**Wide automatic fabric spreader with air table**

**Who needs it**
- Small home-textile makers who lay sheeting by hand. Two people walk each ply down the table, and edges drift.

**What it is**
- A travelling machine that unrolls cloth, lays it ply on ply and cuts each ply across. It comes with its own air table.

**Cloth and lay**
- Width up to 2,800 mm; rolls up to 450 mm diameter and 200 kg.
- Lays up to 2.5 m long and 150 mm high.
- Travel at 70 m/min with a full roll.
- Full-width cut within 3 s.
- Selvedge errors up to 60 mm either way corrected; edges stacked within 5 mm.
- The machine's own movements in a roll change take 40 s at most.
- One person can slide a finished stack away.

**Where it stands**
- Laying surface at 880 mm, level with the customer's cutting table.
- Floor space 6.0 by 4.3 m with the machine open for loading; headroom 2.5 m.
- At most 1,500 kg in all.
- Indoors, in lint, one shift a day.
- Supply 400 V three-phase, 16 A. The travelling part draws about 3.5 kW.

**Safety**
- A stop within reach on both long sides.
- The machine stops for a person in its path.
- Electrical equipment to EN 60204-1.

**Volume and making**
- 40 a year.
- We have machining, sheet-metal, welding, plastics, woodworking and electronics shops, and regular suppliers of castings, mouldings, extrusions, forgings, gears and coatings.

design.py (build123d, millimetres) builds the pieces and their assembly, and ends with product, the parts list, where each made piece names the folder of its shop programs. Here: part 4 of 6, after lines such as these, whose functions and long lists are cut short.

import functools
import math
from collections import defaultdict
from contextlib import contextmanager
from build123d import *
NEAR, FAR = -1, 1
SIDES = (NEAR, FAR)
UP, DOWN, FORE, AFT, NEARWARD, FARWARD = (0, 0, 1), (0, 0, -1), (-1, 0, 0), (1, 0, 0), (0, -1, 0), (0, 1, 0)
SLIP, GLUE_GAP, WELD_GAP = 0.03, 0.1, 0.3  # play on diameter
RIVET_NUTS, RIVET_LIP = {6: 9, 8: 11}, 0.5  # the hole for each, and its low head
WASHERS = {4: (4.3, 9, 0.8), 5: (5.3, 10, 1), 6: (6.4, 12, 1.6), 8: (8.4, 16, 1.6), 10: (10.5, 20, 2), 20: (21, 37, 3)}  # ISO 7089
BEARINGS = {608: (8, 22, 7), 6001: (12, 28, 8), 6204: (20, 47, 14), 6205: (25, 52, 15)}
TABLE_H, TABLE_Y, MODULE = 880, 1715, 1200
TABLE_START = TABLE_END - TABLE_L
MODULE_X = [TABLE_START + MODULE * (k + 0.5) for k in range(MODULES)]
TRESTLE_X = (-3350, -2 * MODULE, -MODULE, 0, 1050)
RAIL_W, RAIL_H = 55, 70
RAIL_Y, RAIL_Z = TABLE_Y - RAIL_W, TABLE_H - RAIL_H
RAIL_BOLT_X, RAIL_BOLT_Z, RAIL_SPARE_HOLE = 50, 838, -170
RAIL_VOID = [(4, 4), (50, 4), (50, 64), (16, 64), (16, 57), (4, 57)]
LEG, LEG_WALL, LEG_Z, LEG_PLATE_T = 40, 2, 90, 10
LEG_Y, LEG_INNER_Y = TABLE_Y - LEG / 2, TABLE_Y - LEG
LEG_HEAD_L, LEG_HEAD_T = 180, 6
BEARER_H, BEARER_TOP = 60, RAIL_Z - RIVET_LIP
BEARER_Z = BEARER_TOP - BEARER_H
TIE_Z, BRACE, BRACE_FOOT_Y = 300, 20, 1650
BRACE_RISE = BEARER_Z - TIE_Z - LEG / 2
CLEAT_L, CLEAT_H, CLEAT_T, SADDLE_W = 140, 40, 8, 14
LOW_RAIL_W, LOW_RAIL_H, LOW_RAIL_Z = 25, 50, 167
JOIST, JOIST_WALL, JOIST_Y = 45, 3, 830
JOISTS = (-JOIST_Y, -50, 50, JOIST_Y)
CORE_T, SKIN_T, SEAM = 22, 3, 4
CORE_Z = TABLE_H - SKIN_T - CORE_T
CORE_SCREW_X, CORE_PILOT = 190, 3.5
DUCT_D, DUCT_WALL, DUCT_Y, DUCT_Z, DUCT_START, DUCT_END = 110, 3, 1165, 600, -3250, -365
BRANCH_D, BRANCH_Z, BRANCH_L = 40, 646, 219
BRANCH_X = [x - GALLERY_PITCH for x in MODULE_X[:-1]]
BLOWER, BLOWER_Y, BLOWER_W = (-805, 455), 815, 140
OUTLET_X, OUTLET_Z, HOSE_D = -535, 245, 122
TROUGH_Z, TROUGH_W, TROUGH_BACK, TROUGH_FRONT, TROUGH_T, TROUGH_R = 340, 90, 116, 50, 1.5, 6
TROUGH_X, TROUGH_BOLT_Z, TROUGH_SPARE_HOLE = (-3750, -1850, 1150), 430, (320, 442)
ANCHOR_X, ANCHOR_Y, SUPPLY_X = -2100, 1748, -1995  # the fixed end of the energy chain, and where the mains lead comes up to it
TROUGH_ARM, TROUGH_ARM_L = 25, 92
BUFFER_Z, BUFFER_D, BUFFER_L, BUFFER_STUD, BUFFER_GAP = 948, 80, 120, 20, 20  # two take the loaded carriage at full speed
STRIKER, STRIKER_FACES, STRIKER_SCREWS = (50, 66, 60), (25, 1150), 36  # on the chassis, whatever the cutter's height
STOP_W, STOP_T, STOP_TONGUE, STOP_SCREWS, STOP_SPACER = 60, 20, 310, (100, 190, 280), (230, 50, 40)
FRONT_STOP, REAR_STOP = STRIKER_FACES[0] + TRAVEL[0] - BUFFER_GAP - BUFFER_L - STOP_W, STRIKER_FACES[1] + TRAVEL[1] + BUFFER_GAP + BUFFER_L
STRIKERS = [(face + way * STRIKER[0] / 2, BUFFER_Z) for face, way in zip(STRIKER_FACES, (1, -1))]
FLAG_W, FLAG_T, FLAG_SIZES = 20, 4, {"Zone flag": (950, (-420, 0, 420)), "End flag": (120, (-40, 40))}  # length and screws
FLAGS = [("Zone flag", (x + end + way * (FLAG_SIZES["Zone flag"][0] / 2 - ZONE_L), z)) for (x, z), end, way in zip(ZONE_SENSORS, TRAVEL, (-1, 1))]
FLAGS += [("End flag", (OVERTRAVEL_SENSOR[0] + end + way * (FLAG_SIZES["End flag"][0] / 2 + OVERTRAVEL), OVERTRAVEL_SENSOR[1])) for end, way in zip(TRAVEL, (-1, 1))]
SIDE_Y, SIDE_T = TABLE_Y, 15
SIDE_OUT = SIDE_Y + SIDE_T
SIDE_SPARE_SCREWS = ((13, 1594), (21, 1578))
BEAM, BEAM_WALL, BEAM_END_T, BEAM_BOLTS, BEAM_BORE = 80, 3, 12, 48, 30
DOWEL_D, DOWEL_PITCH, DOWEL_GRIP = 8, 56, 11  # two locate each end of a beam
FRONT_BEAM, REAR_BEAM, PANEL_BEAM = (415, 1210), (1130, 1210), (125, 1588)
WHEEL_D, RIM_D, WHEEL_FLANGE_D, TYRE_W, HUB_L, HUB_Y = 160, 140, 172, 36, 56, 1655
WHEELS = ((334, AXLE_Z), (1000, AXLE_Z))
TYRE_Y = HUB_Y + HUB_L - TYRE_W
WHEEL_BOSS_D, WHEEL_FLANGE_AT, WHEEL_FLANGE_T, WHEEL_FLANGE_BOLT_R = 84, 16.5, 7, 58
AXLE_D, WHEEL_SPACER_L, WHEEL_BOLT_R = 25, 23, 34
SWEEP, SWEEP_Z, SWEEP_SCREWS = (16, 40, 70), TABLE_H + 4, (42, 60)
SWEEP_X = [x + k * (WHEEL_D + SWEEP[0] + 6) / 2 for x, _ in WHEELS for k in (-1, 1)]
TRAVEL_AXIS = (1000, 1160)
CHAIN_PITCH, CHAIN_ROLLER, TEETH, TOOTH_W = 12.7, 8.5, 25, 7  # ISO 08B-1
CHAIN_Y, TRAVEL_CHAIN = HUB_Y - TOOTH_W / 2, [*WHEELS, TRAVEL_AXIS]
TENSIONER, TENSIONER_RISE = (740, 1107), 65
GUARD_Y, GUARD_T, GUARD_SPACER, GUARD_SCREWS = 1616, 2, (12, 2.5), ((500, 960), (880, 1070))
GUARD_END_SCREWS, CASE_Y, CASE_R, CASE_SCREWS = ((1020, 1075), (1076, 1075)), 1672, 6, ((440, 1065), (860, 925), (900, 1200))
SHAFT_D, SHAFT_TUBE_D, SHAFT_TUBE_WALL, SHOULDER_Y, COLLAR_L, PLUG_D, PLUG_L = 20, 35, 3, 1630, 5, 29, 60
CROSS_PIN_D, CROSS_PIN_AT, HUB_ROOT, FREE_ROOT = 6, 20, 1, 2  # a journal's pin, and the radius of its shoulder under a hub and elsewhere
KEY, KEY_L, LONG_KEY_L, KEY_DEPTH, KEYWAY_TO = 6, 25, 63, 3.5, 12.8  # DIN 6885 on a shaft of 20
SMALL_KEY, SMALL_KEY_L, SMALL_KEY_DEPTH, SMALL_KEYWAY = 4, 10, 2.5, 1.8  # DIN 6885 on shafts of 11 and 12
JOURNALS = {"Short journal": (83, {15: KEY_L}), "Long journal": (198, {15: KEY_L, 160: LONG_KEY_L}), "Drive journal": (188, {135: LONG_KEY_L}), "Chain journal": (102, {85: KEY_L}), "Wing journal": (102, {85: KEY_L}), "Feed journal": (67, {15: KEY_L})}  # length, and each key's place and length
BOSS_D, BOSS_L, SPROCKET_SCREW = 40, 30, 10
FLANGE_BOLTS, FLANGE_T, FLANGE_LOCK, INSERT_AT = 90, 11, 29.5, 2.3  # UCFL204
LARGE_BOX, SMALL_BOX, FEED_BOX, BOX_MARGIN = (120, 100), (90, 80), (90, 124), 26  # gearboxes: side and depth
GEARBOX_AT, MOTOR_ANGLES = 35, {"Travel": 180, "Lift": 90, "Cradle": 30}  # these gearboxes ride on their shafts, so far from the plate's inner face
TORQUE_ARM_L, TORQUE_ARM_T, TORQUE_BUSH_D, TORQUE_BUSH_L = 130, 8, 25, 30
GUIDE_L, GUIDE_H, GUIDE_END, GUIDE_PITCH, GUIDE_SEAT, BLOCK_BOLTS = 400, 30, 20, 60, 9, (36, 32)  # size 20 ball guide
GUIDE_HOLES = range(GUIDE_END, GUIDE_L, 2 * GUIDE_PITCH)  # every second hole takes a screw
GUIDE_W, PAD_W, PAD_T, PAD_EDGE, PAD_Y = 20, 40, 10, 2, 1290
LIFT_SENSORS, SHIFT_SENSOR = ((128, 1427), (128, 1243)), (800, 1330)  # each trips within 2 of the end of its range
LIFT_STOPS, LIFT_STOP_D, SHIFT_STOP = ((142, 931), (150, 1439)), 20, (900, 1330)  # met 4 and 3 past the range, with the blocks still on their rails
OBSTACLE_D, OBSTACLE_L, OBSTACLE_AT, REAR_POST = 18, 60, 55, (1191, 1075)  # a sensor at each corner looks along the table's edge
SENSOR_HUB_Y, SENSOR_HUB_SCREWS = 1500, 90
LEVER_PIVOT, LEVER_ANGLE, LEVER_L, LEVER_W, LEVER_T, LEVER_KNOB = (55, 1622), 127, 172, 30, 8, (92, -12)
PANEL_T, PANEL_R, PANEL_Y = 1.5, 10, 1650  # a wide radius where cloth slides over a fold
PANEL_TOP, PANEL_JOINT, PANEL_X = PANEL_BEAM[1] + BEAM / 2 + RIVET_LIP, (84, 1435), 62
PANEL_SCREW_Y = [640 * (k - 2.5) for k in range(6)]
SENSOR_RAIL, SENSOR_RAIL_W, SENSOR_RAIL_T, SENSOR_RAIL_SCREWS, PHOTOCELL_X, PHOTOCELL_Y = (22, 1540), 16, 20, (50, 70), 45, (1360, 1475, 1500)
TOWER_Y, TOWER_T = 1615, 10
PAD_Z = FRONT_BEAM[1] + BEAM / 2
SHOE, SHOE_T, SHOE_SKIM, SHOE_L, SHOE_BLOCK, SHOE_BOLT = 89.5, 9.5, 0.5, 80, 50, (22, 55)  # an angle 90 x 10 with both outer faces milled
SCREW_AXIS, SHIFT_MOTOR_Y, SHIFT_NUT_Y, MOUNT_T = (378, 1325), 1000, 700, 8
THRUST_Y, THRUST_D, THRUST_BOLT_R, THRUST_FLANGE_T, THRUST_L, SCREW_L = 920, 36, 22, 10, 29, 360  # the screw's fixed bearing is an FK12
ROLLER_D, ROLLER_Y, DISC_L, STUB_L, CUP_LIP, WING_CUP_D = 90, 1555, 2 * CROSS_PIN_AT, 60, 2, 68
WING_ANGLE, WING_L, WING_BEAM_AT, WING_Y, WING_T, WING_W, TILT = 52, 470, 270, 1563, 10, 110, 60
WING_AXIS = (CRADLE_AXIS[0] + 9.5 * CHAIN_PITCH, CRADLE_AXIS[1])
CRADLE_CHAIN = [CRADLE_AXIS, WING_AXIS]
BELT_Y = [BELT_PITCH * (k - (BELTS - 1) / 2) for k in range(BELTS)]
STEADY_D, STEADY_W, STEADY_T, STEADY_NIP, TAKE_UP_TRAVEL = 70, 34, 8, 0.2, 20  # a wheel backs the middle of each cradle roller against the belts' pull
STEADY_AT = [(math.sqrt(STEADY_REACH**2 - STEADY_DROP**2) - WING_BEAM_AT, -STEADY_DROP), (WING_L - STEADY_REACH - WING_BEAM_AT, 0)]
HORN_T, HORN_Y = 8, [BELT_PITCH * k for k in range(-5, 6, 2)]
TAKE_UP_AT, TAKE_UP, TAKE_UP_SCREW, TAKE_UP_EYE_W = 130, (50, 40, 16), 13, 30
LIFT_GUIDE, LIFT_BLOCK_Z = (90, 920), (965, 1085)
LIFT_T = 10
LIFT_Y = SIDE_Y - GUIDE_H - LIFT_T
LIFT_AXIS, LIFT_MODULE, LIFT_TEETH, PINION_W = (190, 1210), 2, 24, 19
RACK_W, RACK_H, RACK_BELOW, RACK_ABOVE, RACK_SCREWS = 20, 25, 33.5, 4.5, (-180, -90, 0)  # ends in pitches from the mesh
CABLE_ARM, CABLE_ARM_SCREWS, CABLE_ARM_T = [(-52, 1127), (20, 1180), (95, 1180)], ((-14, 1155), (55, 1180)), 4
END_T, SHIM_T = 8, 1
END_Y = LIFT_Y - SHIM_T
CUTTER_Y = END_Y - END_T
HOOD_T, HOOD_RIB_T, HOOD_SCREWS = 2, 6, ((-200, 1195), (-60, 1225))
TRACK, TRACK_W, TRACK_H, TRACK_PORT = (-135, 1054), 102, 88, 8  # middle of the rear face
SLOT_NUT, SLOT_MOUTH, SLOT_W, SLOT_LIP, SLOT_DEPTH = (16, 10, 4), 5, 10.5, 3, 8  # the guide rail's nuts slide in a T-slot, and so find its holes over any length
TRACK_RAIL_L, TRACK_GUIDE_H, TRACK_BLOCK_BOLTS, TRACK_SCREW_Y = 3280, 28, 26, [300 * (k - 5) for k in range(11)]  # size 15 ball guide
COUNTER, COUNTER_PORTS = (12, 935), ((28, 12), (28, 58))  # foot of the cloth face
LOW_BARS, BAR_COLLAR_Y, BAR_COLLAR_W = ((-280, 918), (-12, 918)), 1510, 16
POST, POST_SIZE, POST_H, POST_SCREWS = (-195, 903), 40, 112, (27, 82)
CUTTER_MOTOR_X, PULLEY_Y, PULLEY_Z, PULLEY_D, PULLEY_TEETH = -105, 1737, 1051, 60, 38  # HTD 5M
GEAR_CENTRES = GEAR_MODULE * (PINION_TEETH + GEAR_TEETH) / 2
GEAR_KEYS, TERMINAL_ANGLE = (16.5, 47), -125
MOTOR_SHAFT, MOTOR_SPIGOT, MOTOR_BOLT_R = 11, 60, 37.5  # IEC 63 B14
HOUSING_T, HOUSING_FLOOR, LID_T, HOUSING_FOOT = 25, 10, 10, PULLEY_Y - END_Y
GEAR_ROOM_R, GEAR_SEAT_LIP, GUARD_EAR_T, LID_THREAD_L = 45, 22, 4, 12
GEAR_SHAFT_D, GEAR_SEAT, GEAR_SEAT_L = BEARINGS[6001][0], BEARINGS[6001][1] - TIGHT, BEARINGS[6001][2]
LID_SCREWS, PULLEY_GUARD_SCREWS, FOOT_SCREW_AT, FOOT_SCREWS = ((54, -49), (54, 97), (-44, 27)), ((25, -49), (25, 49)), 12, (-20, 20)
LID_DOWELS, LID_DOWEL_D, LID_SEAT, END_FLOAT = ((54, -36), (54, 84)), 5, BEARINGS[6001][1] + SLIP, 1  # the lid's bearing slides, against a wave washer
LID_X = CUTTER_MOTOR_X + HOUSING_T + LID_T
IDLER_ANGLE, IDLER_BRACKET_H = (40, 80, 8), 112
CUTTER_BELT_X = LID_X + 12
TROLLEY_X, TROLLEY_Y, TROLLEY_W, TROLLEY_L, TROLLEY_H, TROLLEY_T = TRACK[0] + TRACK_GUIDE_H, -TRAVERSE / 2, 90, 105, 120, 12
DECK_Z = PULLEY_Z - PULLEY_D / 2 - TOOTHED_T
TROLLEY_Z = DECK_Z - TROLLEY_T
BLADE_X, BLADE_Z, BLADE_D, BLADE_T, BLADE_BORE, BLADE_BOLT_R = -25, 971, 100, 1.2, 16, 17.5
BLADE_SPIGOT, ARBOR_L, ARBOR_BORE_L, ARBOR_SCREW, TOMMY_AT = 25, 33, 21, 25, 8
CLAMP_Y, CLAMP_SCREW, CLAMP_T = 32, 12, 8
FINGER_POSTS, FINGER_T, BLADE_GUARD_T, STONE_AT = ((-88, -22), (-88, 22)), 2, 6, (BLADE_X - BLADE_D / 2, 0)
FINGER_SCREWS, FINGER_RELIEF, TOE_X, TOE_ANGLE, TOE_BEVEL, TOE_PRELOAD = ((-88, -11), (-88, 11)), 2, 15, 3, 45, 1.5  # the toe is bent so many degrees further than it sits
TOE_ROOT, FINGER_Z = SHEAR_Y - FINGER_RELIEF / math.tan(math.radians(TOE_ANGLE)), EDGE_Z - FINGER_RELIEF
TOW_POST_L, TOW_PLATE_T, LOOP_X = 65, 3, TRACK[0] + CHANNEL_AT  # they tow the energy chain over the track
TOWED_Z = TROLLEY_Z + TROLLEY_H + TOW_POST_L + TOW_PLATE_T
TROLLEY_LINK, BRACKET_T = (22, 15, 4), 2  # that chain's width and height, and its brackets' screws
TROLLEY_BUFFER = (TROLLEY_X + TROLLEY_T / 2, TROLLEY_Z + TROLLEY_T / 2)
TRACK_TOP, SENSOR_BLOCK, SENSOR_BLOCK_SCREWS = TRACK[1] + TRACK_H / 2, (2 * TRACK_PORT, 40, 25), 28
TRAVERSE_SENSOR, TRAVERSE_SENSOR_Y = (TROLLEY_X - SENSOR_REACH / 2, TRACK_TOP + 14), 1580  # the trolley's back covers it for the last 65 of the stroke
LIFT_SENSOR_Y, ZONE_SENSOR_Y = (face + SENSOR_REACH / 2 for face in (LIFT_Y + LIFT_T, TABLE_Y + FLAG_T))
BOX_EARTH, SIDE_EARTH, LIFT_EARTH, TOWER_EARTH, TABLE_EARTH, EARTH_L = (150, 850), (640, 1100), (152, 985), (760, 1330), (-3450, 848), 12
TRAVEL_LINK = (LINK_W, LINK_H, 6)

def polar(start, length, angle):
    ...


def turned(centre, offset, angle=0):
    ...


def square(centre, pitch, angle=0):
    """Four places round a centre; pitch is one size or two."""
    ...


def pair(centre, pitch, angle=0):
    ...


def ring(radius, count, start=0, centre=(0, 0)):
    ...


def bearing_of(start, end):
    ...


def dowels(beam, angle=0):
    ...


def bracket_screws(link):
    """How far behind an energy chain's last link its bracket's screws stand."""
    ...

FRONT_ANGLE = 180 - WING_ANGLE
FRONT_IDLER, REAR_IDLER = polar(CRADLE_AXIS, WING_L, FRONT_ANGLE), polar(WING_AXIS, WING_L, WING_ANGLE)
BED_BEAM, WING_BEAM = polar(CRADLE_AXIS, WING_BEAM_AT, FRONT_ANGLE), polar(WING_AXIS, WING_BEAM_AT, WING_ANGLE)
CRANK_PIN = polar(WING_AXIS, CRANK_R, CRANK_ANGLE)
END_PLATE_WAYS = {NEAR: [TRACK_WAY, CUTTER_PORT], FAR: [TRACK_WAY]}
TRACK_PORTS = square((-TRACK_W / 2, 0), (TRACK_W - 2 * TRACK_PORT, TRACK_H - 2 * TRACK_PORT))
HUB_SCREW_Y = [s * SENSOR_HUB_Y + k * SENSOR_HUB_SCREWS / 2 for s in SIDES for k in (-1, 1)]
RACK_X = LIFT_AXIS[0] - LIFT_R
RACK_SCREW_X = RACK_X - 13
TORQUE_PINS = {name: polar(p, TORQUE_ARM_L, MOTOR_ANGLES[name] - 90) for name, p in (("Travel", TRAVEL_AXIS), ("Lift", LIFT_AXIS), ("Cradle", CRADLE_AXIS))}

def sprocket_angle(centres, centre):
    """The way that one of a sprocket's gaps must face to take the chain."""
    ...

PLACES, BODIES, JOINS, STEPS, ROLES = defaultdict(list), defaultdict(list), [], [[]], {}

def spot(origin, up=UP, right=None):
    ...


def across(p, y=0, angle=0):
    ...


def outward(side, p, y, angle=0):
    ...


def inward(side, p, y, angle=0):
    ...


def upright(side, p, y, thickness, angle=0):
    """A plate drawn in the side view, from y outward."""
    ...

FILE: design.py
def along(x, y, z, way=1):
    return spot((x, y, z), (way, 0, 0), (0, way, 0))


def axis_of(place, local=UP):
    return tuple(round(v, 6) + 0 for v in (place * Pos(*local)).position - place.position)


def copy_of(piece, body, place):
    PLACES[piece].append(place)
    BODIES[body].append(name := f"{piece}-{len(PLACES[piece])}")
    return name


def step(names, way, travel):
    """The way is a direction, a list of moves, or a word such as "threaded"."""
    STEPS[-1].append({"put": names, **({"in_place": way} if isinstance(way, str) else {"path": way} if isinstance(way, list) else {"from": list(way), "travel": travel})})


def join(name, others, how):
    JOINS.extend([name, other, how] for other in ([others] if isinstance(others, str) else others))


def put(piece, body, place, way=None, travel=60, **joins):
    """One copy in a step of its own; it comes along its own Z unless a way is given."""
    name = copy_of(piece, body, place)
    step([name], way or axis_of(place), travel)
    for how, others in joins.items():
        join(name, others, how)
    return name


def put_unit(parts, way, travel=60):
    """The parts (piece, body, place) of one bought unit, in one step."""
    step(names := [copy_of(*part) for part in parts], way, travel)
    return names


def fasten(piece, body, places, spare=2, washer=None, way=None, **words):
    """Screws or nuts, one after the other, each on a washer of the size given."""
    length = int(piece.rpartition("x")[2]) if "screw" in piece else 25
    for place in places:
        if washer:
            put(f"Washer M{washer}", body, place, way, 30)
            place = place * Pos(0, 0, WASHERS[washer][2])
        put(piece, body, place, way, length + spare)
        STEPS[-1][-1].update(words)


@contextmanager
def group(name, way, travel):
    """What is built on a bench first, and then goes in as one."""
    STEPS.append([])
    yield
    steps, name = STEPS.pop(), f"{name} {sum(map(len, PLACES.values()))}"
    STEPS[-1].append({"group": name, "steps": steps})
    step(["@" + name], way, travel)


def ball_bearing(number, place, inner_body, outer_body, way=None, travel=70):
    return put_unit([(f"Inner ring {number}", inner_body, place), (f"Outer ring {number}", outer_body, place)], way or axis_of(place), travel)


def key_in(body, shaft, z, d=SHAFT_D, length=KEY_L):
    piece, depth = ("Key" if length == KEY_L else "Long key", KEY_DEPTH) if d == SHAFT_D else ("Small key", SMALL_KEY_DEPTH)
    place = place_of(shaft)
    return put(piece, body, place * Pos(d / 2 - depth, 0, z), axis_of(place, AFT), 8, press=shaft)


def journal_key(body, end, number=0):
    z, length = list(JOURNALS[end.rpartition("-")[0]][1].items())[number]
    key_in(body, end, z, length=length)


def place_of(name):
    piece, _, number = name.rpartition("-")
    return PLACES[piece][int(number) - 1]


def hub_on(piece, body, place, way, screw_z, travel=200):
    """A keyed wheel, with the set screw that bears on its key."""
    name = put(piece, body, place, way, travel)
    put("Set screw M5x8", body, place * spot((SHAFT_D / 2 - KEY_DEPTH + KEY + 8, 0, screw_z), AFT), travel=15)
    return name


def fit_sensor(piece, body, place, nut):
    put(piece, body, place)
    put("Lock nut M12x1", body, nut)


def rivet_nuts(d, body, host, places):
    for place in places:
        put(f"Rivet nut M{d}", body, place, crimp=host)


def fit_bracket(piece, body, place, link, screw):
    put(piece, body, place)
    fasten(screw, body, [place * Pos(-at, 0, BRACKET_T) for at in bracket_screws(link)])


def fit_sensor_post(body, p, y, toward, way):
    """A post against the plate at y, with the obstacle sensor that looks along way * X."""
    middle, z = y - toward * POST_SIZE / 2, p[1] + OBSTACLE_AT
    with group("sensor post", (0, -toward, 0), 60):
        put("Sensor post", body, spot((p[0], middle, p[1]), UP, (0, toward, 0)))
        put("Obstacle sensor", body, along(p[0] + way * POST_SIZE / 2, middle, z, -way))
        put("Sensor nut", body, along(p[0] - way * POST_SIZE / 2, middle, z, -way))


def build_trestle(x):
    with group("trestle", UP, 100):
        bearer = put("Bearer", "table", across((x, BEARER_Z + BEARER_H / 2)))
        legs = {0: put("Centre leg", "table", Pos(x, 0, LEG_Z), DOWN, weld=bearer)}
        for s in SIDES:
            tie = put("Tie", "table", outward(s, (x, TIE_Z), LEG / 2), weld=legs[0])
            legs[s] = put("Leg", "table", spot((x, s * LEG_Y, LEG_Z), UP, (-s, 0, 0)), (0, s, 0), weld=[bearer, tie])
            put("Leg head", "table", Pos(x, s * LEG_Y, RAIL_Z - LEG_HEAD_T), weld=legs[s])
            put("Brace", "table", spot((x, s * (BRACE_FOOT_Y - BRACE_RISE / 2), BEARER_Z - BRACE_RISE / 2), (0, -s, 1), (s, 0, 0)), AFT, weld=[bearer, tie])
            put("Cleat", "table", upright(s, (x, BEARER_TOP), RAIL_Y - CLEAT_T, CLEAT_T), UP, weld=bearer)
        for s, leg in legs.items():
            put("Leg plate", "table", Pos(x, s * LEG_Y, LEG_Z - LEG_PLATE_T), DOWN, weld=leg)
        if DUCT_START < x < DUCT_END:
            ROLES["hanger", x] = put("Duct hanger", "table", along(x + LEG / 2, -DUCT_Y, DUCT_Z), weld=bearer)
        arm_at = (x, TROUGH_Z - TROUGH_ARM / 2)
        arm = put("Trough arm", "table", outward(NEAR, arm_at, TABLE_Y), weld=legs[NEAR])
        put("Trough cap", "table", outward(NEAR, arm_at, TABLE_Y + TROUGH_ARM_L), press=arm)
        for d, s, z in ((6, NEAR, TROUGH_BOLT_Z), (8, NEAR, LOW_RAIL_Z), (8, FAR, LOW_RAIL_Z)):
            rivet_nuts(d, "table", legs[s], [outward(s, (x, z), TABLE_Y)])
        for s in legs:
            with group("foot", DOWN, 70):
                put("Levelling foot", "table", Pos(x, s * LEG_Y, 0))
                put("Lock nut M16", "table", spot((x, s * LEG_Y, LEG_Z - LEG_PLATE_T), DOWN), UP, 80)


def build_air_supply():
    duct = put("Duct", "table", along(DUCT_START, -DUCT_Y, DUCT_Z), FORE, DUCT_END - DUCT_START + 200)
    put("Duct cap", "table", place_of(duct), FORE, glue=duct)
    put("Duct socket", "table", along(DUCT_END - 200, -DUCT_Y, DUCT_Z), travel=210, glue=duct)
    branches = [put("Branch", "table", Pos(x, -DUCT_Y, BRANCH_Z), glue=duct) for x in BRANCH_X]
    blower, _ = put_unit([("Blower", "table", across(BLOWER, -BLOWER_Y)), ("Impeller", "impeller", across(BLOWER, -BLOWER_Y))], AFT)
    with group("hose", AFT, 60):
        hose = put("Hose", "table", Pos(OUTLET_X, -BLOWER_Y, OUTLET_Z), press=[duct, blower])  # pushed on by hand, and held by its clips
        for place in (along(OUTLET_X + 30, -BLOWER_Y, OUTLET_Z), along(DUCT_END - 35, -DUCT_Y, DUCT_Z)):
            put("Hose clip", "table", place, FORE, clamp=hose)
    return branches


def build_table():
    for x in TRESTLE_X:
        build_trestle(x)
    for s, rail in zip(SIDES, ("Near side rail", "Far side rail")):
        ROLES["rail", s] = put(rail, "table", along(TABLE_START, s * RAIL_Y, RAIL_Z), UP)
        fasten("Cap screw M8x12", "table", [outward(s, p, RAIL_Y + RAIL_VOID[0][0]) for x in TRESTLE_X for p in pair((x, RAIL_BOLT_Z), 2 * RAIL_BOLT_X)], RAIL_W)
        put("Low rail", "table", spot((TRESTLE_X[0] - LEG / 2, s * (TABLE_Y + RIVET_LIP + LOW_RAIL_W / 2), LOW_RAIL_Z), AFT, (0, s, 0)), (0, s, 0))
        fasten("Cap screw M8x16", "table", [outward(s, (x, LOW_RAIL_Z), TABLE_Y + RIVET_LIP + LEG_WALL) for x in TRESTLE_X], LOW_RAIL_W)
    for y in JOISTS:
        with group("joist", UP, 60):
            rivet_nuts(6, "table", put("Joist", "table", along(TABLE_START, y, RAIL_Z + JOIST / 2)), [spot((x, y, RAIL_Z), DOWN) for x in TRESTLE_X])
        fasten("Cap screw M6x12", "table", [spot((x, y, BEARER_TOP - LEG_WALL), DOWN) for x in TRESTLE_X], BEARER_H + 10)
    for x, branch in zip(MODULE_X, [*build_air_supply(), []]):
        near, far, skin = ("Inlet core", "Air core", "Top skin") if branch else ("Plain core", "Plain core", "Plain skin")
        cores = [put(near, "table", Pos(x, 0, CORE_Z), glue=branch)]
        cores.append(put(far, "table", spot((x, 0, CORE_Z), UP, FORE), glue=cores[0]))
        fasten("Tapping screw 4.8x60", "table", [spot((*p, RAIL_Z), DOWN) for p in square((x, 0), (2 * CORE_SCREW_X, 2 * JOIST_Y))])
        put(skin, "table", Pos(x, 0, CORE_Z + CORE_T), glue=cores)
    for piece, (x, z) in FLAGS:
        put(piece, "table", outward(NEAR, (x, z), TABLE_Y))
        fasten("Sunk screw M4x10", "table", [outward(NEAR, (x + at, z), TABLE_Y + FLAG_T) for at in FLAG_SIZES[piece][1]])
    put("Earth stud", "table", outward(NEAR, TABLE_EARTH, TABLE_Y))
    for piece, x in zip(("Trough extension", "Trough"), TROUGH_X):
        put(piece, "table", along(x, -TABLE_Y - RIVET_LIP, TROUGH_Z), UP)
    fasten("Button screw M6x12", "table", [outward(NEAR, (x, TROUGH_BOLT_Z), TABLE_Y + RIVET_LIP + TROUGH_T) for x in TRESTLE_X])
    anchor = spot((ANCHOR_X, -ANCHOR_Y, TROUGH_Z + TROUGH_T), UP, FORE)
    fit_bracket("Cable chain anchor", "table", anchor, TRAVEL_LINK, "Button screw M6x12")
    fasten("Nyloc nut M6", "table", [anchor * spot((-at, 0, -TROUGH_T), DOWN) for at in bracket_screws(TRAVEL_LINK)])
    put("Cable bush", "table", Pos(SUPPLY_X, -TABLE_Y - RIVET_LIP - TROUGH_W / 2, TROUGH_Z + TROUGH_T), press="Trough extension-1")
    for s in SIDES:
        build_end_stops(s)


def build_end_stops(s):
    inside, outside = RAIL_Y + RAIL_VOID[1][0], TABLE_Y + STOP_SPACER[2]
    put("End stop", "table", upright(s, (REAR_STOP, RAIL_BOLT_Z), inside - STOP_T, STOP_T), AFT, STOP_TONGUE)
    fasten("Cap screw M10x25", "table", [outward(s, (REAR_STOP - at, RAIL_BOLT_Z), TABLE_Y) for at in STOP_SCREWS])
    put("Buffer", "table", along(REAR_STOP, s * (inside - STOP_T / 2), BUFFER_Z, -1))
    put("Stop spacer", "table", outward(s, (FRONT_STOP - STOP_SCREWS[1], RAIL_BOLT_Z), TABLE_Y))
    put("End stop", "table", upright(s, (FRONT_STOP, RAIL_BOLT_Z), outside, STOP_T), (0, s, 0))
    fasten("Cap screw M10x65", "table", [inward(s, (FRONT_STOP - at, RAIL_BOLT_Z), inside) for at in STOP_SCREWS], RAIL_W)
    put("Buffer", "table", along(FRONT_STOP + STOP_W, s * (outside + STOP_T / 2), BUFFER_Z))


def welded_beam(piece, body, p, y, angle=0):
    """A square tube with a tapped plate MIG-welded to each end, whose dowels carry it until it is screwed."""
    tube = put(piece, body, across(p, 0, angle))
    for s in SIDES:
        end = put("Beam end", body, outward(s, p, y - BEAM_END_T, angle), weld=tube)
        for q in dowels(p, angle):
            put("Dowel 8x20", body, outward(s, q, y - DOWEL_GRIP), press=end)
    return tube


def beam_screws(body, side, p, y, angle=0):
    fasten("Sunk screw M8x25", body, [outward(side, q, y) for q in square(p, BEAM_BOLTS, angle)])


def mount_gearmotor(name, body, shaft, end, p, y, thickness, box, key_angle, screw="Cap screw M8x25"):
    """It rides on a journal that has its own bearing, and leans on a rubber bush, so that it follows the shaft's slope."""
    angle, face = MOTOR_ANGLES[name], y + GEARBOX_AT
    put("Shaft sleeve", shaft, outward(NEAR, p, y - INSERT_AT), travel=150)
    journal_key(shaft, end, -1)
    with group("gearmotor", NEARWARD, 140):
        put_unit([(f"{name} gearmotor", body, outward(NEAR, p, face, angle)), (f"{name} output", shaft, outward(NEAR, p, face, key_angle))], NEARWARD)
        arm = put("Large torque arm" if box == LARGE_BOX else "Small torque arm", body, inward(NEAR, p, face, angle - 90))
        fasten("Sunk screw M8x25", body, [inward(NEAR, q, face - TORQUE_ARM_T) for q in square(p, box[0] - BOX_MARGIN, angle)])
        put("Torque bush", body, outward(NEAR, TORQUE_PINS[name], y + thickness), FARWARD, press=arm)
    put("Axle washer", shaft, outward(NEAR, p, face + box[1]))
    fasten(screw, shaft, [outward(NEAR, p, face + box[1] + 4)])


def flange_bearing(body, shaft, side, p, y, angle):
    place = inward(side, p, y, angle)
    return put_unit([("Flange housing", body, place), ("Flange insert", shaft, place)], axis_of(place), 90)[1]


def lock_insert(body, insert):
    put("Set screw M5x5", body, place_of(insert) * spot(((SHAFT_D - SLIP) / 2 + 5, 0, FLANGE_LOCK), AFT), travel=15)


def fit_journal(piece, body, place, seat, tube_d):
    end = put(piece, body, place, travel=80, glue=seat)
    put(f"Spring pin {CROSS_PIN_D}x{tube_d}", body, place * spot((0, 0, -COLLAR_L - CROSS_PIN_AT), FARWARD), travel=tube_d + 10, press=end)
    return end


def build_cross_shaft(body, p, wheel, screw_z, angle):
    with group(body, FARWARD, 220):
        tube = put("Cross shaft", body, across(p, 0, angle))
        ends = {s: fit_journal(piece, body, outward(s, p, SHOULDER_Y, angle), tube, SHAFT_TUBE_D) for s, piece in zip(SIDES, ("Long journal", "Short journal"))}
        for s, end in ends.items():
            journal_key(body, end)
            ROLES[body, s] = hub_on(wheel, body, place_of(end), (0, s, 0), screw_z)
    return ends[NEAR]


def build_wheel(body, s, p):
    angle, inboard, width = sprocket_angle(TRAVEL_CHAIN, p), (0, -s, 0), BEARINGS[6205][2]
    with group("wheel", inboard, 150):
        wheel = put("Flanged wheel" if s == NEAR else "Plain wheel", body, outward(s, p, HUB_Y, angle))
        ROLES["tyre", body] = put("Tyre", body, outward(s, p, TYRE_Y), glue=wheel)
        if s == NEAR:
            put("Wheel flange", body, inward(s, p, HUB_Y + WHEEL_FLANGE_AT, angle))
            fasten("Sunk screw M5x20", body, [inward(s, q, HUB_Y + WHEEL_FLANGE_AT - WHEEL_FLANGE_T) for q in ring(WHEEL_FLANGE_BOLT_R, 6, angle + 30, p)])
        rings = [ball_bearing(6205, outward(s, p, HUB_Y + width + WHEEL_SPACER_L), "carriage", body, inboard)]
        put("Outer spacer", body, outward(s, p, HUB_Y + width), inboard)
        put("Inner spacer", "carriage", outward(s, p, HUB_Y + width), inboard)
        rings.append(ball_bearing(6205, outward(s, p, HUB_Y), "carriage", body, inboard))
        put("Wheel axle", "carriage", outward(s, p, SIDE_Y), press=[inner for inner, _ in rings])
        join(wheel, [outer for _, outer in rings], "press")
        put("Axle washer", "carriage", inward(s, p, HUB_Y))
        fasten("Cap screw M8x20", "carriage", [inward(s, p, HUB_Y - 4)])
        ROLES["sprocket", body] = put("Wheel sprocket", body, inward(s, p, HUB_Y, angle))
        fasten("Cap screw M6x16", body, [inward(s, q, HUB_Y - TOOTH_W) for q in ring(WHEEL_BOLT_R, 3, angle, p)])
    fasten("Nut M20", "carriage", [outward(s, p, SIDE_OUT)], washer=20)

def ball_guide(place, body, blocks):
    _, *runners = put_unit([("Guide rail", "carriage", place), *[("Guide block", body, place * Pos(x, 0, 0)) for x in blocks]], axis_of(place), 30)
    fasten("Cap screw M5x16", "carriage", [place * Pos(x, 0, GUIDE_SEAT) for x in GUIDE_HOLES], 30, aside=dict.fromkeys(runners, axis_of(place, (35, 0, 0))))


ACTUATOR_BODIES = [(s, f"{side} actuator", f"{side} actuator rod") for s, side in zip(SIDES, ("near", "far"))]
WHEEL_BODIES = [(f"{side} {end} wheel", s, p) for s, side in zip(SIDES, ("near", "far")) for p, end in zip(WHEELS, ("front", "rear"))]
STEADIES = {f"{end} {kind}": (frame, turned(beam, (at, hand * rise), angle)) for end, frame, beam, angle, hand in (("front", "tower", BED_BEAM, FRONT_ANGLE, -1), ("rear", "wing", WING_BEAM, WING_ANGLE, 1)) for kind, (at, rise) in zip(("roller", "idler"), STEADY_AT)}


def build_side(s, piece):
    put(piece, "carriage", upright(s, WHEELS[0], SIDE_Y, SIDE_T))
    inserts = []
    for body, p, angle in (("travel shaft", TRAVEL_AXIS, 0), ("lift shaft", LIFT_AXIS, 90)):
        inserts.append((body, flange_bearing("carriage", body, s, p, SIDE_Y, angle)))
        fasten("Cap screw M10x25", "carriage", [inward(s, q, SIDE_Y - FLANGE_T) for q in pair(p, FLANGE_BOLTS, angle)])
    if s == NEAR:
        put("Earth stud", "carriage", inward(s, SIDE_EARTH, SIDE_Y))
        for p in LIFT_SENSORS:
            fit_sensor("Limit sensor", "carriage", outward(s, p, LIFT_SENSOR_Y), inward(s, p, SIDE_Y))
    for p in CASE_SCREWS:
        put("Case spacer", "carriage", inward(s, p, SIDE_Y))
    with group("chain case", (0, -s, 0), 60):
        back = put("Chain case", "carriage", upright(s, WHEELS[0], CASE_Y, GUARD_T))
        put("Chain case rim", "carriage", upright(s, WHEELS[0], GUARD_Y + GUARD_T, CASE_Y - GUARD_Y - GUARD_T), (0, -s, 0), weld=back)
    fasten("Cap screw M6x55", "carriage", [inward(s, p, CASE_Y) for p in CASE_SCREWS])
    for place in (outward(s, STRIKERS[0], SIDE_OUT), inward(s, STRIKERS[1], SIDE_Y)):
        put("Striker", "carriage", place)
        fasten("Cap screw M10x75", "carriage", [place * Pos(*p, STRIKER[2]) for p in pair((0, 0), STRIKER_SCREWS, 90)])
    fit_sensor_post("carriage", REAR_POST, s * SIDE_Y, s, 1)
    fasten("Cap screw M6x25", "carriage", [outward(s, (REAR_POST[0], REAR_POST[1] + z), SIDE_OUT) for z in POST_SCREWS])
    fasten("Cap screw M10x16", "carriage", [inward(s, SHIFT_STOP, SIDE_Y)], washer=10)  # its head stops the tower short of the shift sensor
    fasten("Button screw M4x10", "carriage", [outward(s, p, SIDE_OUT) for p in SIDE_SPARE_SCREWS])
    return inserts


def build_chassis():
    beams, chain_angle = (FRONT_BEAM, REAR_BEAM, PANEL_BEAM), sprocket_angle(TRAVEL_CHAIN, TRAVEL_AXIS)
    pad = lambda s, p: spot((p[0], s * PAD_Y, PAD_Z), UP, (0, s, 0))
    inserts = build_side(NEAR, "Near side plate")
    for p in beams:
        with group("cross beam", FARWARD, 60):
            tube = welded_beam("Panel beam" if p == PANEL_BEAM else "Chassis beam", "carriage", p, SIDE_Y)
            for s in SIDES * (p != PANEL_BEAM):
                put("Guide pad", "carriage", pad(s, p), weld=tube)
            if p == FRONT_BEAM:
                for piece, y in (("Shift motor plate", SHIFT_MOTOR_Y), ("Shift bearing plate", THRUST_Y)):
                    put(piece, "carriage", upright(NEAR, SCREW_AXIS, y, MOUNT_T, -90), UP, weld=tube)
        beam_screws("carriage", NEAR, p, SIDE_OUT)
    for s in SIDES:
        put("Sensor hub", "carriage", along(FRONT_BEAM[0] + BEAM / 2, s * SENSOR_HUB_Y, FRONT_BEAM[1]))
    fasten("Cap screw M3x8", "carriage", [along(FRONT_BEAM[0] + BEAM / 2 + 4, y, FRONT_BEAM[1]) for y in HUB_SCREW_Y])
    travel_end = build_cross_shaft("travel shaft", TRAVEL_AXIS, "Drive sprocket", SPROCKET_SCREW, chain_angle)
    lift_end = build_cross_shaft("lift shaft", LIFT_AXIS, "Lift pinion", BOSS_L / 2, 0)
    with group("far side", FARWARD, 120):
        inserts += build_side(FAR, "Far side plate")
    for p in beams:
        beam_screws("carriage", FAR, p, SIDE_OUT)
    for body, insert in inserts:
        lock_insert(body, insert)
    mount_gearmotor("Travel", "carriage", "travel shaft", travel_end, TRAVEL_AXIS, SIDE_Y, SIDE_T, LARGE_BOX, chain_angle, "Cap screw M8x45")
    mount_gearmotor("Lift", "carriage", "lift shaft", lift_end, LIFT_AXIS, SIDE_Y, SIDE_T, SMALL_BOX, 0)
    fasten("Cap screw M10x45", "carriage", [outward(NEAR, TORQUE_PINS[name], SIDE_OUT + TORQUE_BUSH_L) for name in ("Travel", "Lift")])
    for body, s, p in WHEEL_BODIES:
        build_wheel(body, s, p)
    for s in SIDES:
        for x in SWEEP_X:
            put("Wheel sweep", "carriage", spot((x, s * SIDE_Y, SWEEP_Z), UP, (0, -s, 0)), DOWN, 80)
            fasten("Sunk screw M6x25", "carriage", [outward(s, (x, SWEEP_Z + z), SIDE_OUT) for z in SWEEP_SCREWS])
        with group("tensioner", (0, -s, 0), 110):
            put("Chain rider", "carriage", inward(s, TENSIONER, SIDE_Y - STUB_L), glue=put("Stub axle", "carriage", inward(s, TENSIONER, SIDE_Y)))  # retaining compound in its steel bush
        fasten("Cap screw M10x30", "carriage", [outward(s, TENSIONER, SIDE_OUT)], washer=10)
        ROLES["chain", s] = put("Travel chain", "carriage", across(WHEELS[0], s * CHAIN_Y), "threaded")
        for piece, screws, way in (("Chain guard", GUARD_SCREWS, FORE), ("Chain guard end", GUARD_END_SCREWS, [(18, 0, 0), (0, 0, -350)])):
            for p in screws:
                put("Guard spacer", "carriage", inward(s, p, SIDE_Y), travel=120)
            put(piece, "carriage", upright(s, WHEELS[0], GUARD_Y, GUARD_T), way, 120)
            fasten("Cap screw M6x110", "carriage", [inward(s, p, GUARD_Y) for p in screws])
        ball_guide(inward(s, LIFT_GUIDE, SIDE_Y, 90), "lift", [z - LIFT_GUIDE[1] for z in LIFT_BLOCK_Z])
        for p in beams[:2]:
            ball_guide(pad(s, p) * Pos(0, 0, PAD_T), "tower", [TOWER_Y - SHOE_BLOCK - PAD_Y])


def build_lift(s):
    with group("lift plate", (0, -s, 0), 120):
        put("Lift plate", "lift", upright(s, LIFT_GUIDE, LIFT_Y, LIFT_T))
        put("Lift rack", "lift", upright(s, (RACK_X, LIFT_AXIS[1]), LIFT_Y - RACK_W, RACK_W), (0, -s, 0))
        fasten("Cap screw M6x25", "lift", [outward(s, (RACK_SCREW_X, LIFT_AXIS[1] + z), LIFT_Y + LIFT_T) for z in RACK_SCREWS])
        if s == NEAR:
            put("Earth stud", "lift", outward(s, LIFT_EARTH, LIFT_Y + LIFT_T))
        put("Cable arm", "lift", upright(s, CABLE_ARM[1], LIFT_Y + LIFT_T, CABLE_ARM_T), (0, s, 0))
        fasten("Button screw M5x12", "lift", [outward(s, p, LIFT_Y + LIFT_T + CABLE_ARM_T) for p in CABLE_ARM_SCREWS])
    fasten("Cap screw M5x16", "lift", [inward(s, p, LIFT_Y) for z in LIFT_BLOCK_Z for p in square((LIFT_GUIDE[0], z), BLOCK_BOLTS, 90)])
    for p in LIFT_STOPS:
        put("Lift stop", "carriage", inward(s, p, SIDE_Y))
        fasten("Cap screw M8x55", "carriage", [inward(s, p, LIFT_Y)], washer=8)


def build_panels():
    rivet_nuts(6, "carriage", "Panel beam-1", [Pos(PANEL_BEAM[0], y, PANEL_TOP - RIVET_LIP) for y in PANEL_SCREW_Y])
    with group("lower panels", FORE, 160):
        put("Middle panel", "carriage", across(PANEL_JOINT))
        put("Chute", "carriage", across(PANEL_JOINT), DOWN)
        fasten("Button screw M6x12", "carriage", [spot((PANEL_JOINT[0], y, PANEL_JOINT[1] - PANEL_T), DOWN) for y in PANEL_SCREW_Y])
        fasten("Nyloc nut M6", "carriage", [Pos(PANEL_JOINT[0], y, PANEL_JOINT[1] + PANEL_T) for y in PANEL_SCREW_Y])
    fasten("Button screw M6x12", "carriage", [Pos(PANEL_BEAM[0], y, PANEL_TOP + PANEL_T) for y in PANEL_SCREW_Y])
    put("Reflector", "carriage", along(PANEL_X - PANEL_T / 2, PHOTOCELL_Y[0], SENSOR_RAIL[1], -1), glue="Middle panel-1")
    put("Sensor rail", "carriage", Pos(SENSOR_RAIL[0], SIDE_Y, SENSOR_RAIL[1] - SENSOR_RAIL_T / 2), FORE)
    fasten("Cap screw M6x25", "carriage", [inward(FAR, (x, SENSOR_RAIL[1]), SIDE_Y - SENSOR_RAIL_W) for x in SENSOR_RAIL_SCREWS])
    for piece, y in zip(("Photocell", "Photocell", "Edge photocell"), PHOTOCELL_Y):
        fit_sensor(piece, "carriage", *[along(x, y, SENSOR_RAIL[1], -1) for x in (PHOTOCELL_X, SENSOR_RAIL[0])])
    for s in SIDES:
        put("Slotted lever", "carriage", upright(s, LEVER_PIVOT, SIDE_Y - LEVER_T, LEVER_T, LEVER_ANGLE), UP)
        fasten("Cap screw M8x20", "carriage", [inward(s, LEVER_PIVOT, SIDE_Y - LEVER_T)])


def plugged_bar(piece, plug, body, p, y, way, collars=False):
    with group("bar", way, 70):
        tube = put(piece, body, across(p))
        for s in SIDES:
            put(plug, body, inward(s, p, y), (0, s, 0), glue=tube)
            if collars:
                put("Bar collar", body, upright(s, p, BAR_COLLAR_Y, BAR_COLLAR_W), (0, s, 0), 170, clamp=tube)


def build_trolley():
    deck = lambda p, z, up=UP: spot((p[0], TROLLEY_Y + p[1], z), up, AFT)
    axis = (BLADE_X, 0)
    put("Trolley", "trolley", across((TROLLEY_X, TROLLEY_Z), TROLLEY_Y), AFT)
    fasten("Cap screw M4x16", "trolley", [along(TROLLEY_X + TROLLEY_T, *p) for p in square((TROLLEY_Y, TRACK[1]), TRACK_BLOCK_BOLTS)])
    put_unit([("Blade motor", "trolley", deck(axis, DECK_Z, DOWN)), ("Blade shaft", "blade", deck(axis, DECK_Z, DOWN))], UP)
    fasten("Cap screw M4x20", "trolley", [deck(p, TROLLEY_Z, DOWN) for p in ring(BLADE_BOLT_R, 4, 45, axis)])
    put_unit([("Sharpener solenoid", "trolley", deck(STONE_AT, DECK_Z)), ("Sharpening stone", "sharpener", deck(STONE_AT, DECK_Z))], UP, 160)
    put("Blade arbor", "blade", deck(axis, BLADE_Z), DOWN)
    fasten("Set screw M4x8", "blade", [spot((BLADE_X + 11, TROLLEY_Y, BLADE_Z + ARBOR_SCREW), AFT)])
    put("Blade", "blade", deck(axis, BLADE_Z), DOWN)
    put("Blade washer", "blade", deck(axis, BLADE_Z - BLADE_T, DOWN))
    fasten("Button screw M5x12", "blade", [deck(axis, BLADE_Z - BLADE_T - 3, DOWN)])
    put_unit([("Counter blade post", "trolley", deck(p, TROLLEY_Z, DOWN)) for p in FINGER_POSTS], DOWN)
    put("Blade guard", "trolley", deck(axis, FINGER_Z), DOWN)
    fasten("Cap screw M4x50", "trolley", [deck(p, DECK_Z) for p in FINGER_POSTS], washer=4)
    put("Counter blade", "trolley", deck((TOE_X, TOE_ROOT), FINGER_Z), DOWN)
    fasten("Cap screw M4x8", "trolley", [deck(p, FINGER_Z - FINGER_T, DOWN) for p in FINGER_SCREWS])
    post = deck((TROLLEY_X + TROLLEY_T / 2, 0), TROLLEY_Z + TROLLEY_H)
    put("Trolley post", "trolley", post)
    put("Trolley arm", "trolley", post * Pos(0, 0, TOW_POST_L))
    fasten("Cap screw M6x80", "trolley", [post * Pos(0, 0, TOW_POST_L + TOW_PLATE_T)])
    fit_bracket("Trolley chain", "trolley", spot((LOOP_X, TROLLEY_Y, TOWED_Z), UP, FARWARD), TROLLEY_LINK, "Button screw M4x6")


def build_cutter_drive():
    at = lambda z, p=(0, 0): along(CUTTER_MOTOR_X, -PULLEY_Y, PULLEY_Z) * Pos(*p, z)
    motor, gears_z, clocked = (0, GEAR_CENTRES), HOUSING_FLOOR + 1, Rot(0, 0, -90)
    with group("cutter drive", NEARWARD, 60):
        _, rotor = put_unit([("Cutter motor", "lift", at(0, motor)), ("Cutter rotor", "cutter rotor", at(0, motor) * clocked)], FORE)
        key_in("cutter rotor", rotor, GEAR_KEYS[0], MOTOR_SHAFT)
        housing = put("Gear housing", "lift", at(0))
        fasten("Sunk screw M5x20", "lift", [at(HOUSING_FLOOR, p) for p in ring(MOTOR_BOLT_R, 4, 45, motor)])
        put("Cutter pinion", "cutter rotor", at(gears_z, motor) * clocked, glue=rotor)  # keyed, and kept by retaining compound
        rings = [ball_bearing(6001, at(HOUSING_FLOOR - GEAR_SEAT_L), "cutter pulley", "lift")]
        with group("gear shaft", AFT, 40):
            shaft = put("Gear shaft", "cutter pulley", at(0))
            key_in("cutter pulley", shaft, GEAR_KEYS[0], GEAR_SHAFT_D)
            put("Cutter gear", "cutter pulley", at(gears_z), FORE)
        rings.append(ball_bearing(6001, at(HOUSING_T - END_FLOAT), "cutter pulley", "lift"))
        join(shaft, [inner for inner, _ in rings], "press")
        join(rings[0][1], housing, "press")
        put("Wave washer", "lift", at(HOUSING_T - END_FLOAT + GEAR_SEAT_L))
        for p in LID_DOWELS:
            put("Dowel 5x20", "lift", at(HOUSING_T - DOWEL_GRIP, p), press=housing)
        put("Gear lid", "lift", at(HOUSING_T + LID_T) * Rot(180, 0, 0), AFT)
        fasten("Cap screw M4x20", "lift", [at(HOUSING_T + LID_T, p) for p in LID_SCREWS])
        key_in("cutter pulley", shaft, GEAR_KEYS[1], GEAR_SHAFT_D)
        put("Cutter pulley", "cutter pulley", at(GEAR_KEYS[1]))
        put("Set screw M3x8", "cutter pulley", at(GEAR_KEYS[1]) * spot((GEAR_SHAFT_D / 2 - SMALL_KEY_DEPTH + SMALL_KEY + 8, 0, 0), AFT), travel=30)


def build_cutter():
    put("Cutter track", "lift", across(TRACK))
    for y in TRACK_SCREW_Y:
        put("Slot nut", "lift", along(TRACK[0] - SLOT_LIP, y, TRACK[1], -1), FARWARD, CUTTER_Y - y + SLOT_NUT[0])
    rail = along(TRACK[0], -TRACK_RAIL_L / 2, TRACK[1])
    put_unit([("Track rail", "lift", rail), ("Track block", "trolley", along(TRACK[0], TROLLEY_Y, TRACK[1]))], AFT)
    fasten("Cap screw M4x16", "lift", [along(TRACK[0] + GUIDE_SEAT, y, TRACK[1]) for y in TRACK_SCREW_Y])
    fit_bracket("Trolley chain anchor", "lift", spot((LOOP_X, 0, TRACK_TOP), UP, FARWARD), TROLLEY_LINK, "Button screw M4x8")
    for s, piece in zip(SIDES, ("Near end plate", "Far end plate")):
        with group("cutter end", (0, s, 0), 60):
            plate = put(piece, "lift", upright(s, TRACK, CUTTER_Y, END_T))
            for p in END_PLATE_WAYS[s]:
                put("Grommet", "lift", outward(s, p, END_Y), press=plate)
            put("Trolley buffer", "lift", inward(s, TROLLEY_BUFFER, CUTTER_Y))
            fit_sensor_post("lift", POST, s * END_Y, -s, -1)
            fasten("Cap screw M6x16", "lift", [inward(s, (POST[0], POST[1] + z), CUTTER_Y) for z in POST_SCREWS])
        fasten("Sunk screw M8x25", "lift", [outward(s, turned(TRACK, p), END_Y) for p in TRACK_PORTS])
        (x, z), y = TRAVERSE_SENSOR, s * TRAVERSE_SENSOR_Y
        with group("traverse sensor", UP, 60):
            holder = place_of(put("Sensor block", "lift", Pos(TRACK[0] - TRACK_PORT, y, TRACK_TOP)))
            fit_sensor("Limit sensor", "lift", along(x, y, z, -1), along(TRACK[0], y, z))
        fasten("Cap screw M4x30", "lift", [holder * Pos(*p, SENSOR_BLOCK[2]) for p in pair((0, 0), SENSOR_BLOCK_SCREWS, 90)])
    build_cutter_drive()
    put("Idler bracket", "lift", spot((LID_X, END_Y, PULLEY_Z), DOWN, FORE), FARWARD)
    for s in SIDES:
        fasten("Cap screw M6x16", "lift", [inward(s, (CUTTER_MOTOR_X + FOOT_SCREW_AT, PULLEY_Z + z), CUTTER_Y) for z in FOOT_SCREWS])
    build_trolley()
    put("Counter beam", "lift", across(COUNTER), AFT)
    for p in LOW_BARS:
        plugged_bar("Low bar", "Bar plug", "lift", p, CUTTER_Y, DOWN, collars=p == LOW_BARS[0])
    for s in SIDES:
        fasten("Sunk screw M8x25", "lift", [outward(s, p, END_Y) for p in (*LOW_BARS, *[turned(COUNTER, q) for q in COUNTER_PORTS])])
    idler = along(CUTTER_BELT_X, PULLEY_Y, PULLEY_Z)
    put_unit([("Idler sleeve", "lift", idler), ("Idler pulley", "idler pulley", idler)], AFT)
    fasten("Cap screw M8x45", "lift", [idler * Pos(0, 0, 12)])
    fasten("Nyloc nut M8", "lift", [along(LID_X - IDLER_ANGLE[2], PULLEY_Y, PULLEY_Z, -1)], washer=8)
    put("Cutter belt", "lift", along(CUTTER_BELT_X, -PULLEY_Y, PULLEY_Z), "threaded")
    for s in SIDES:
        clamp = (CUTTER_BELT_X, TROLLEY_Y - s * CLAMP_Y)  # one for each end of the belt
        put("Belt clamp", "trolley", Pos(*clamp, DECK_Z), travel=20)
        fasten("Cap screw M4x16", "trolley", [Pos(*p, DECK_Z + CLAMP_T) for p in pair(clamp, 2 * CLAMP_SCREW)])
        guard = along(LID_X, s * PULLEY_Y, PULLEY_Z) * Rot(0, 0, 90 + 90 * s)
        put("Pulley guard", "lift", guard)
        fasten("Button screw M4x10", "lift", [guard * Pos(*p, GUARD_EAR_T) for p in PULLEY_GUARD_SCREWS])
    with group("hood", UP, 180):
        hood = put("Hood", "lift", across(HOOD_SCREWS[0]))
        for s in SIDES:
            put("Hood rib", "lift", upright(s, HOOD_SCREWS[0], CUTTER_Y - HOOD_RIB_T, HOOD_RIB_T), (0, s, 0), weld=hood)  # TIG stitches
    for s in SIDES:
        fasten("Cap screw M6x16", "lift", [outward(s, p, END_Y) for p in HOOD_SCREWS])


def roller_tube(piece, body, p, angle=0):
    ROLES[body] = tube = put(piece, body, across(p, 0, angle))
    if body in STEADIES:
        put("Roller disc", body, across(p, DISC_L / 2), FARWARD, TOWER_Y, glue=tube)
    return tube


def driven_roller(piece, disc, body, p, y, d, journals, angle=0):
    """A tube with a disc and a journal bonded into each end and pinned, while the journals lie in V-blocks."""
    tube, ends = roller_tube(piece, body, p, angle), {}
    for s, end in zip(SIDES, journals):
        seat = put(disc, body, inward(s, p, y, angle), (0, s, 0), glue=tube)
        ends[s] = fit_journal(end, body, outward(s, p, y + COLLAR_L, angle), seat, d)
    return ends


def idler_roller(piece, cup, body, frame, p, y, way):
    with group(body, way, 250):
        tube = roller_tube(piece, body, p)
        for s in SIDES:
            seat = put(cup, body, inward(s, p, y - STUB_L), (0, s, 0), glue=tube)
            inner, outer = ball_bearing(6204, inward(s, p, y - STUB_L), frame, body, (0, s, 0))
            join(outer, seat, "press")
            put("Stub axle", frame, inward(s, p, y), (0, s, 0), press=inner)


def take_up(body, s, idler, angle, y, thickness):
    face, anchor = outward(s, idler, y + thickness, angle), polar(idler, TAKE_UP_AT, angle)
    put("Take up block", body, face * Pos(TAKE_UP_AT, 0, 0), travel=20)
    fasten("Cap screw M6x25", body, [inward(s, p, y) for p in pair(anchor, 2 * TAKE_UP_SCREW, angle + 90)])
    put("Take up eye", body, face, travel=20)
    fasten("Cap screw M10x45", body, [face * Pos(0, 0, TAKE_UP[2])])
    fasten("Cap screw M8x120", body, [face * spot((TAKE_UP_AT + TAKE_UP[0] / 2, 0, TAKE_UP[2] / 2), AFT)])


def belt_combs(body, beam, p, angle):
    """Welded on edge to the face of a wing's beam that looks toward angle."""
    x, z = polar((0, 0), 1, angle)
    foot = polar(p, BEAM / 2, angle)
    for s in SIDES:
        put("Belt comb", body, spot((foot[0], 0, foot[1]), (s * z, 0, -s * x), (0, s, 0)), (x, 0, z), weld=beam)


def slide_pads(body, beam, p, angle):
    """On the face of a wing's beam that looks toward angle, where the roll presses the belts down."""
    for y in BELT_Y:
        place = across(polar(p, BEAM / 2, angle), y, angle)
        put("Slide pad", body, place, axis_of(place, AFT), glue=beam)


def cradle_belts(body, p, angle):
    return put_unit([("Cradle belt", body, across(p, y, angle)) for y in BELT_Y], "threaded")


def fit_steady(roller, axis):
    """Slid against the middle of its roller, and clamped there before the belts go on."""
    frame, p = STEADIES[roller]
    place = across(p, 0, bearing_of(p, axis))
    _, ROLES["steady", roller] = put_unit([("Steady sleeve", frame, place), ("Steady wheel", f"{roller} steady", place)], NEARWARD)
    fasten("Cap screw M10x60", frame, [outward(NEAR, p, STEADY_W / 2)])
    fasten("Nyloc nut M10", frame, [outward(FAR, p, STEADY_W / 2 + STEADY_T)], washer=10)


def build_wing():
    with group("rear wing", FARWARD, 90):
        beam, rings, frame = welded_beam("Wing beam", "wing", WING_BEAM, WING_Y, WING_ANGLE), {}, across(WING_BEAM, STEADY_W / 2 + STEADY_T, WING_ANGLE)
        put("Steady plate", "wing", frame, axis_of(frame, NEARWARD), 90, weld=beam)
        for y in HORN_Y:
            put("Roll horn", "wing", across(WING_BEAM, y + HORN_T / 2, WING_ANGLE), axis_of(frame, AFT), weld=beam)
        belt_combs("wing", beam, WING_BEAM, WING_ANGLE - 90)
        slide_pads("wing", beam, WING_BEAM, WING_ANGLE + 90)
        for s, piece in zip(SIDES, ("Near wing plate", "Far wing plate")):
            if s == FAR:
                with group("rear roller", FARWARD, 110):
                    ends = driven_roller("Drive roller", "Roller disc", "rear roller", WING_AXIS, ROLLER_Y, ROLLER_D, ("Wing journal", "Wing journal"), sprocket_angle(CRADLE_CHAIN, WING_AXIS))
            with group("wing plate", (0, s, 0), 110):
                plate, seat, inboard = put(piece, "wing", upright(s, WING_AXIS, WING_Y, WING_T, WING_ANGLE)), outward(s, WING_AXIS, WING_Y - CUP_LIP), (0, -s, 0)
                put("Crank bush", "wing", outward(s, CRANK_PIN, WING_Y), press=plate)
                cup = put("Wing cup", "wing", seat, inboard, glue=plate)
                rings[s], outer = ball_bearing(6205, seat, "rear roller", "wing", inboard)
                join(outer, cup, "press")
            beam_screws("wing", s, WING_BEAM, WING_Y + WING_T, WING_ANGLE)
        idler_roller("Rear idler", "Idler cup", "rear idler", "wing", REAR_IDLER, WING_Y, AFT)
        for s in SIDES:
            join(rings[s], ends[s], "glue")
            take_up("wing", s, REAR_IDLER, WING_ANGLE, WING_Y, WING_T)
        fit_steady("rear roller", WING_AXIS)
        fit_steady("rear idler", REAR_IDLER)
        ROLES["rear belts"] = cradle_belts("wing", WING_AXIS, WING_ANGLE)
    return ends
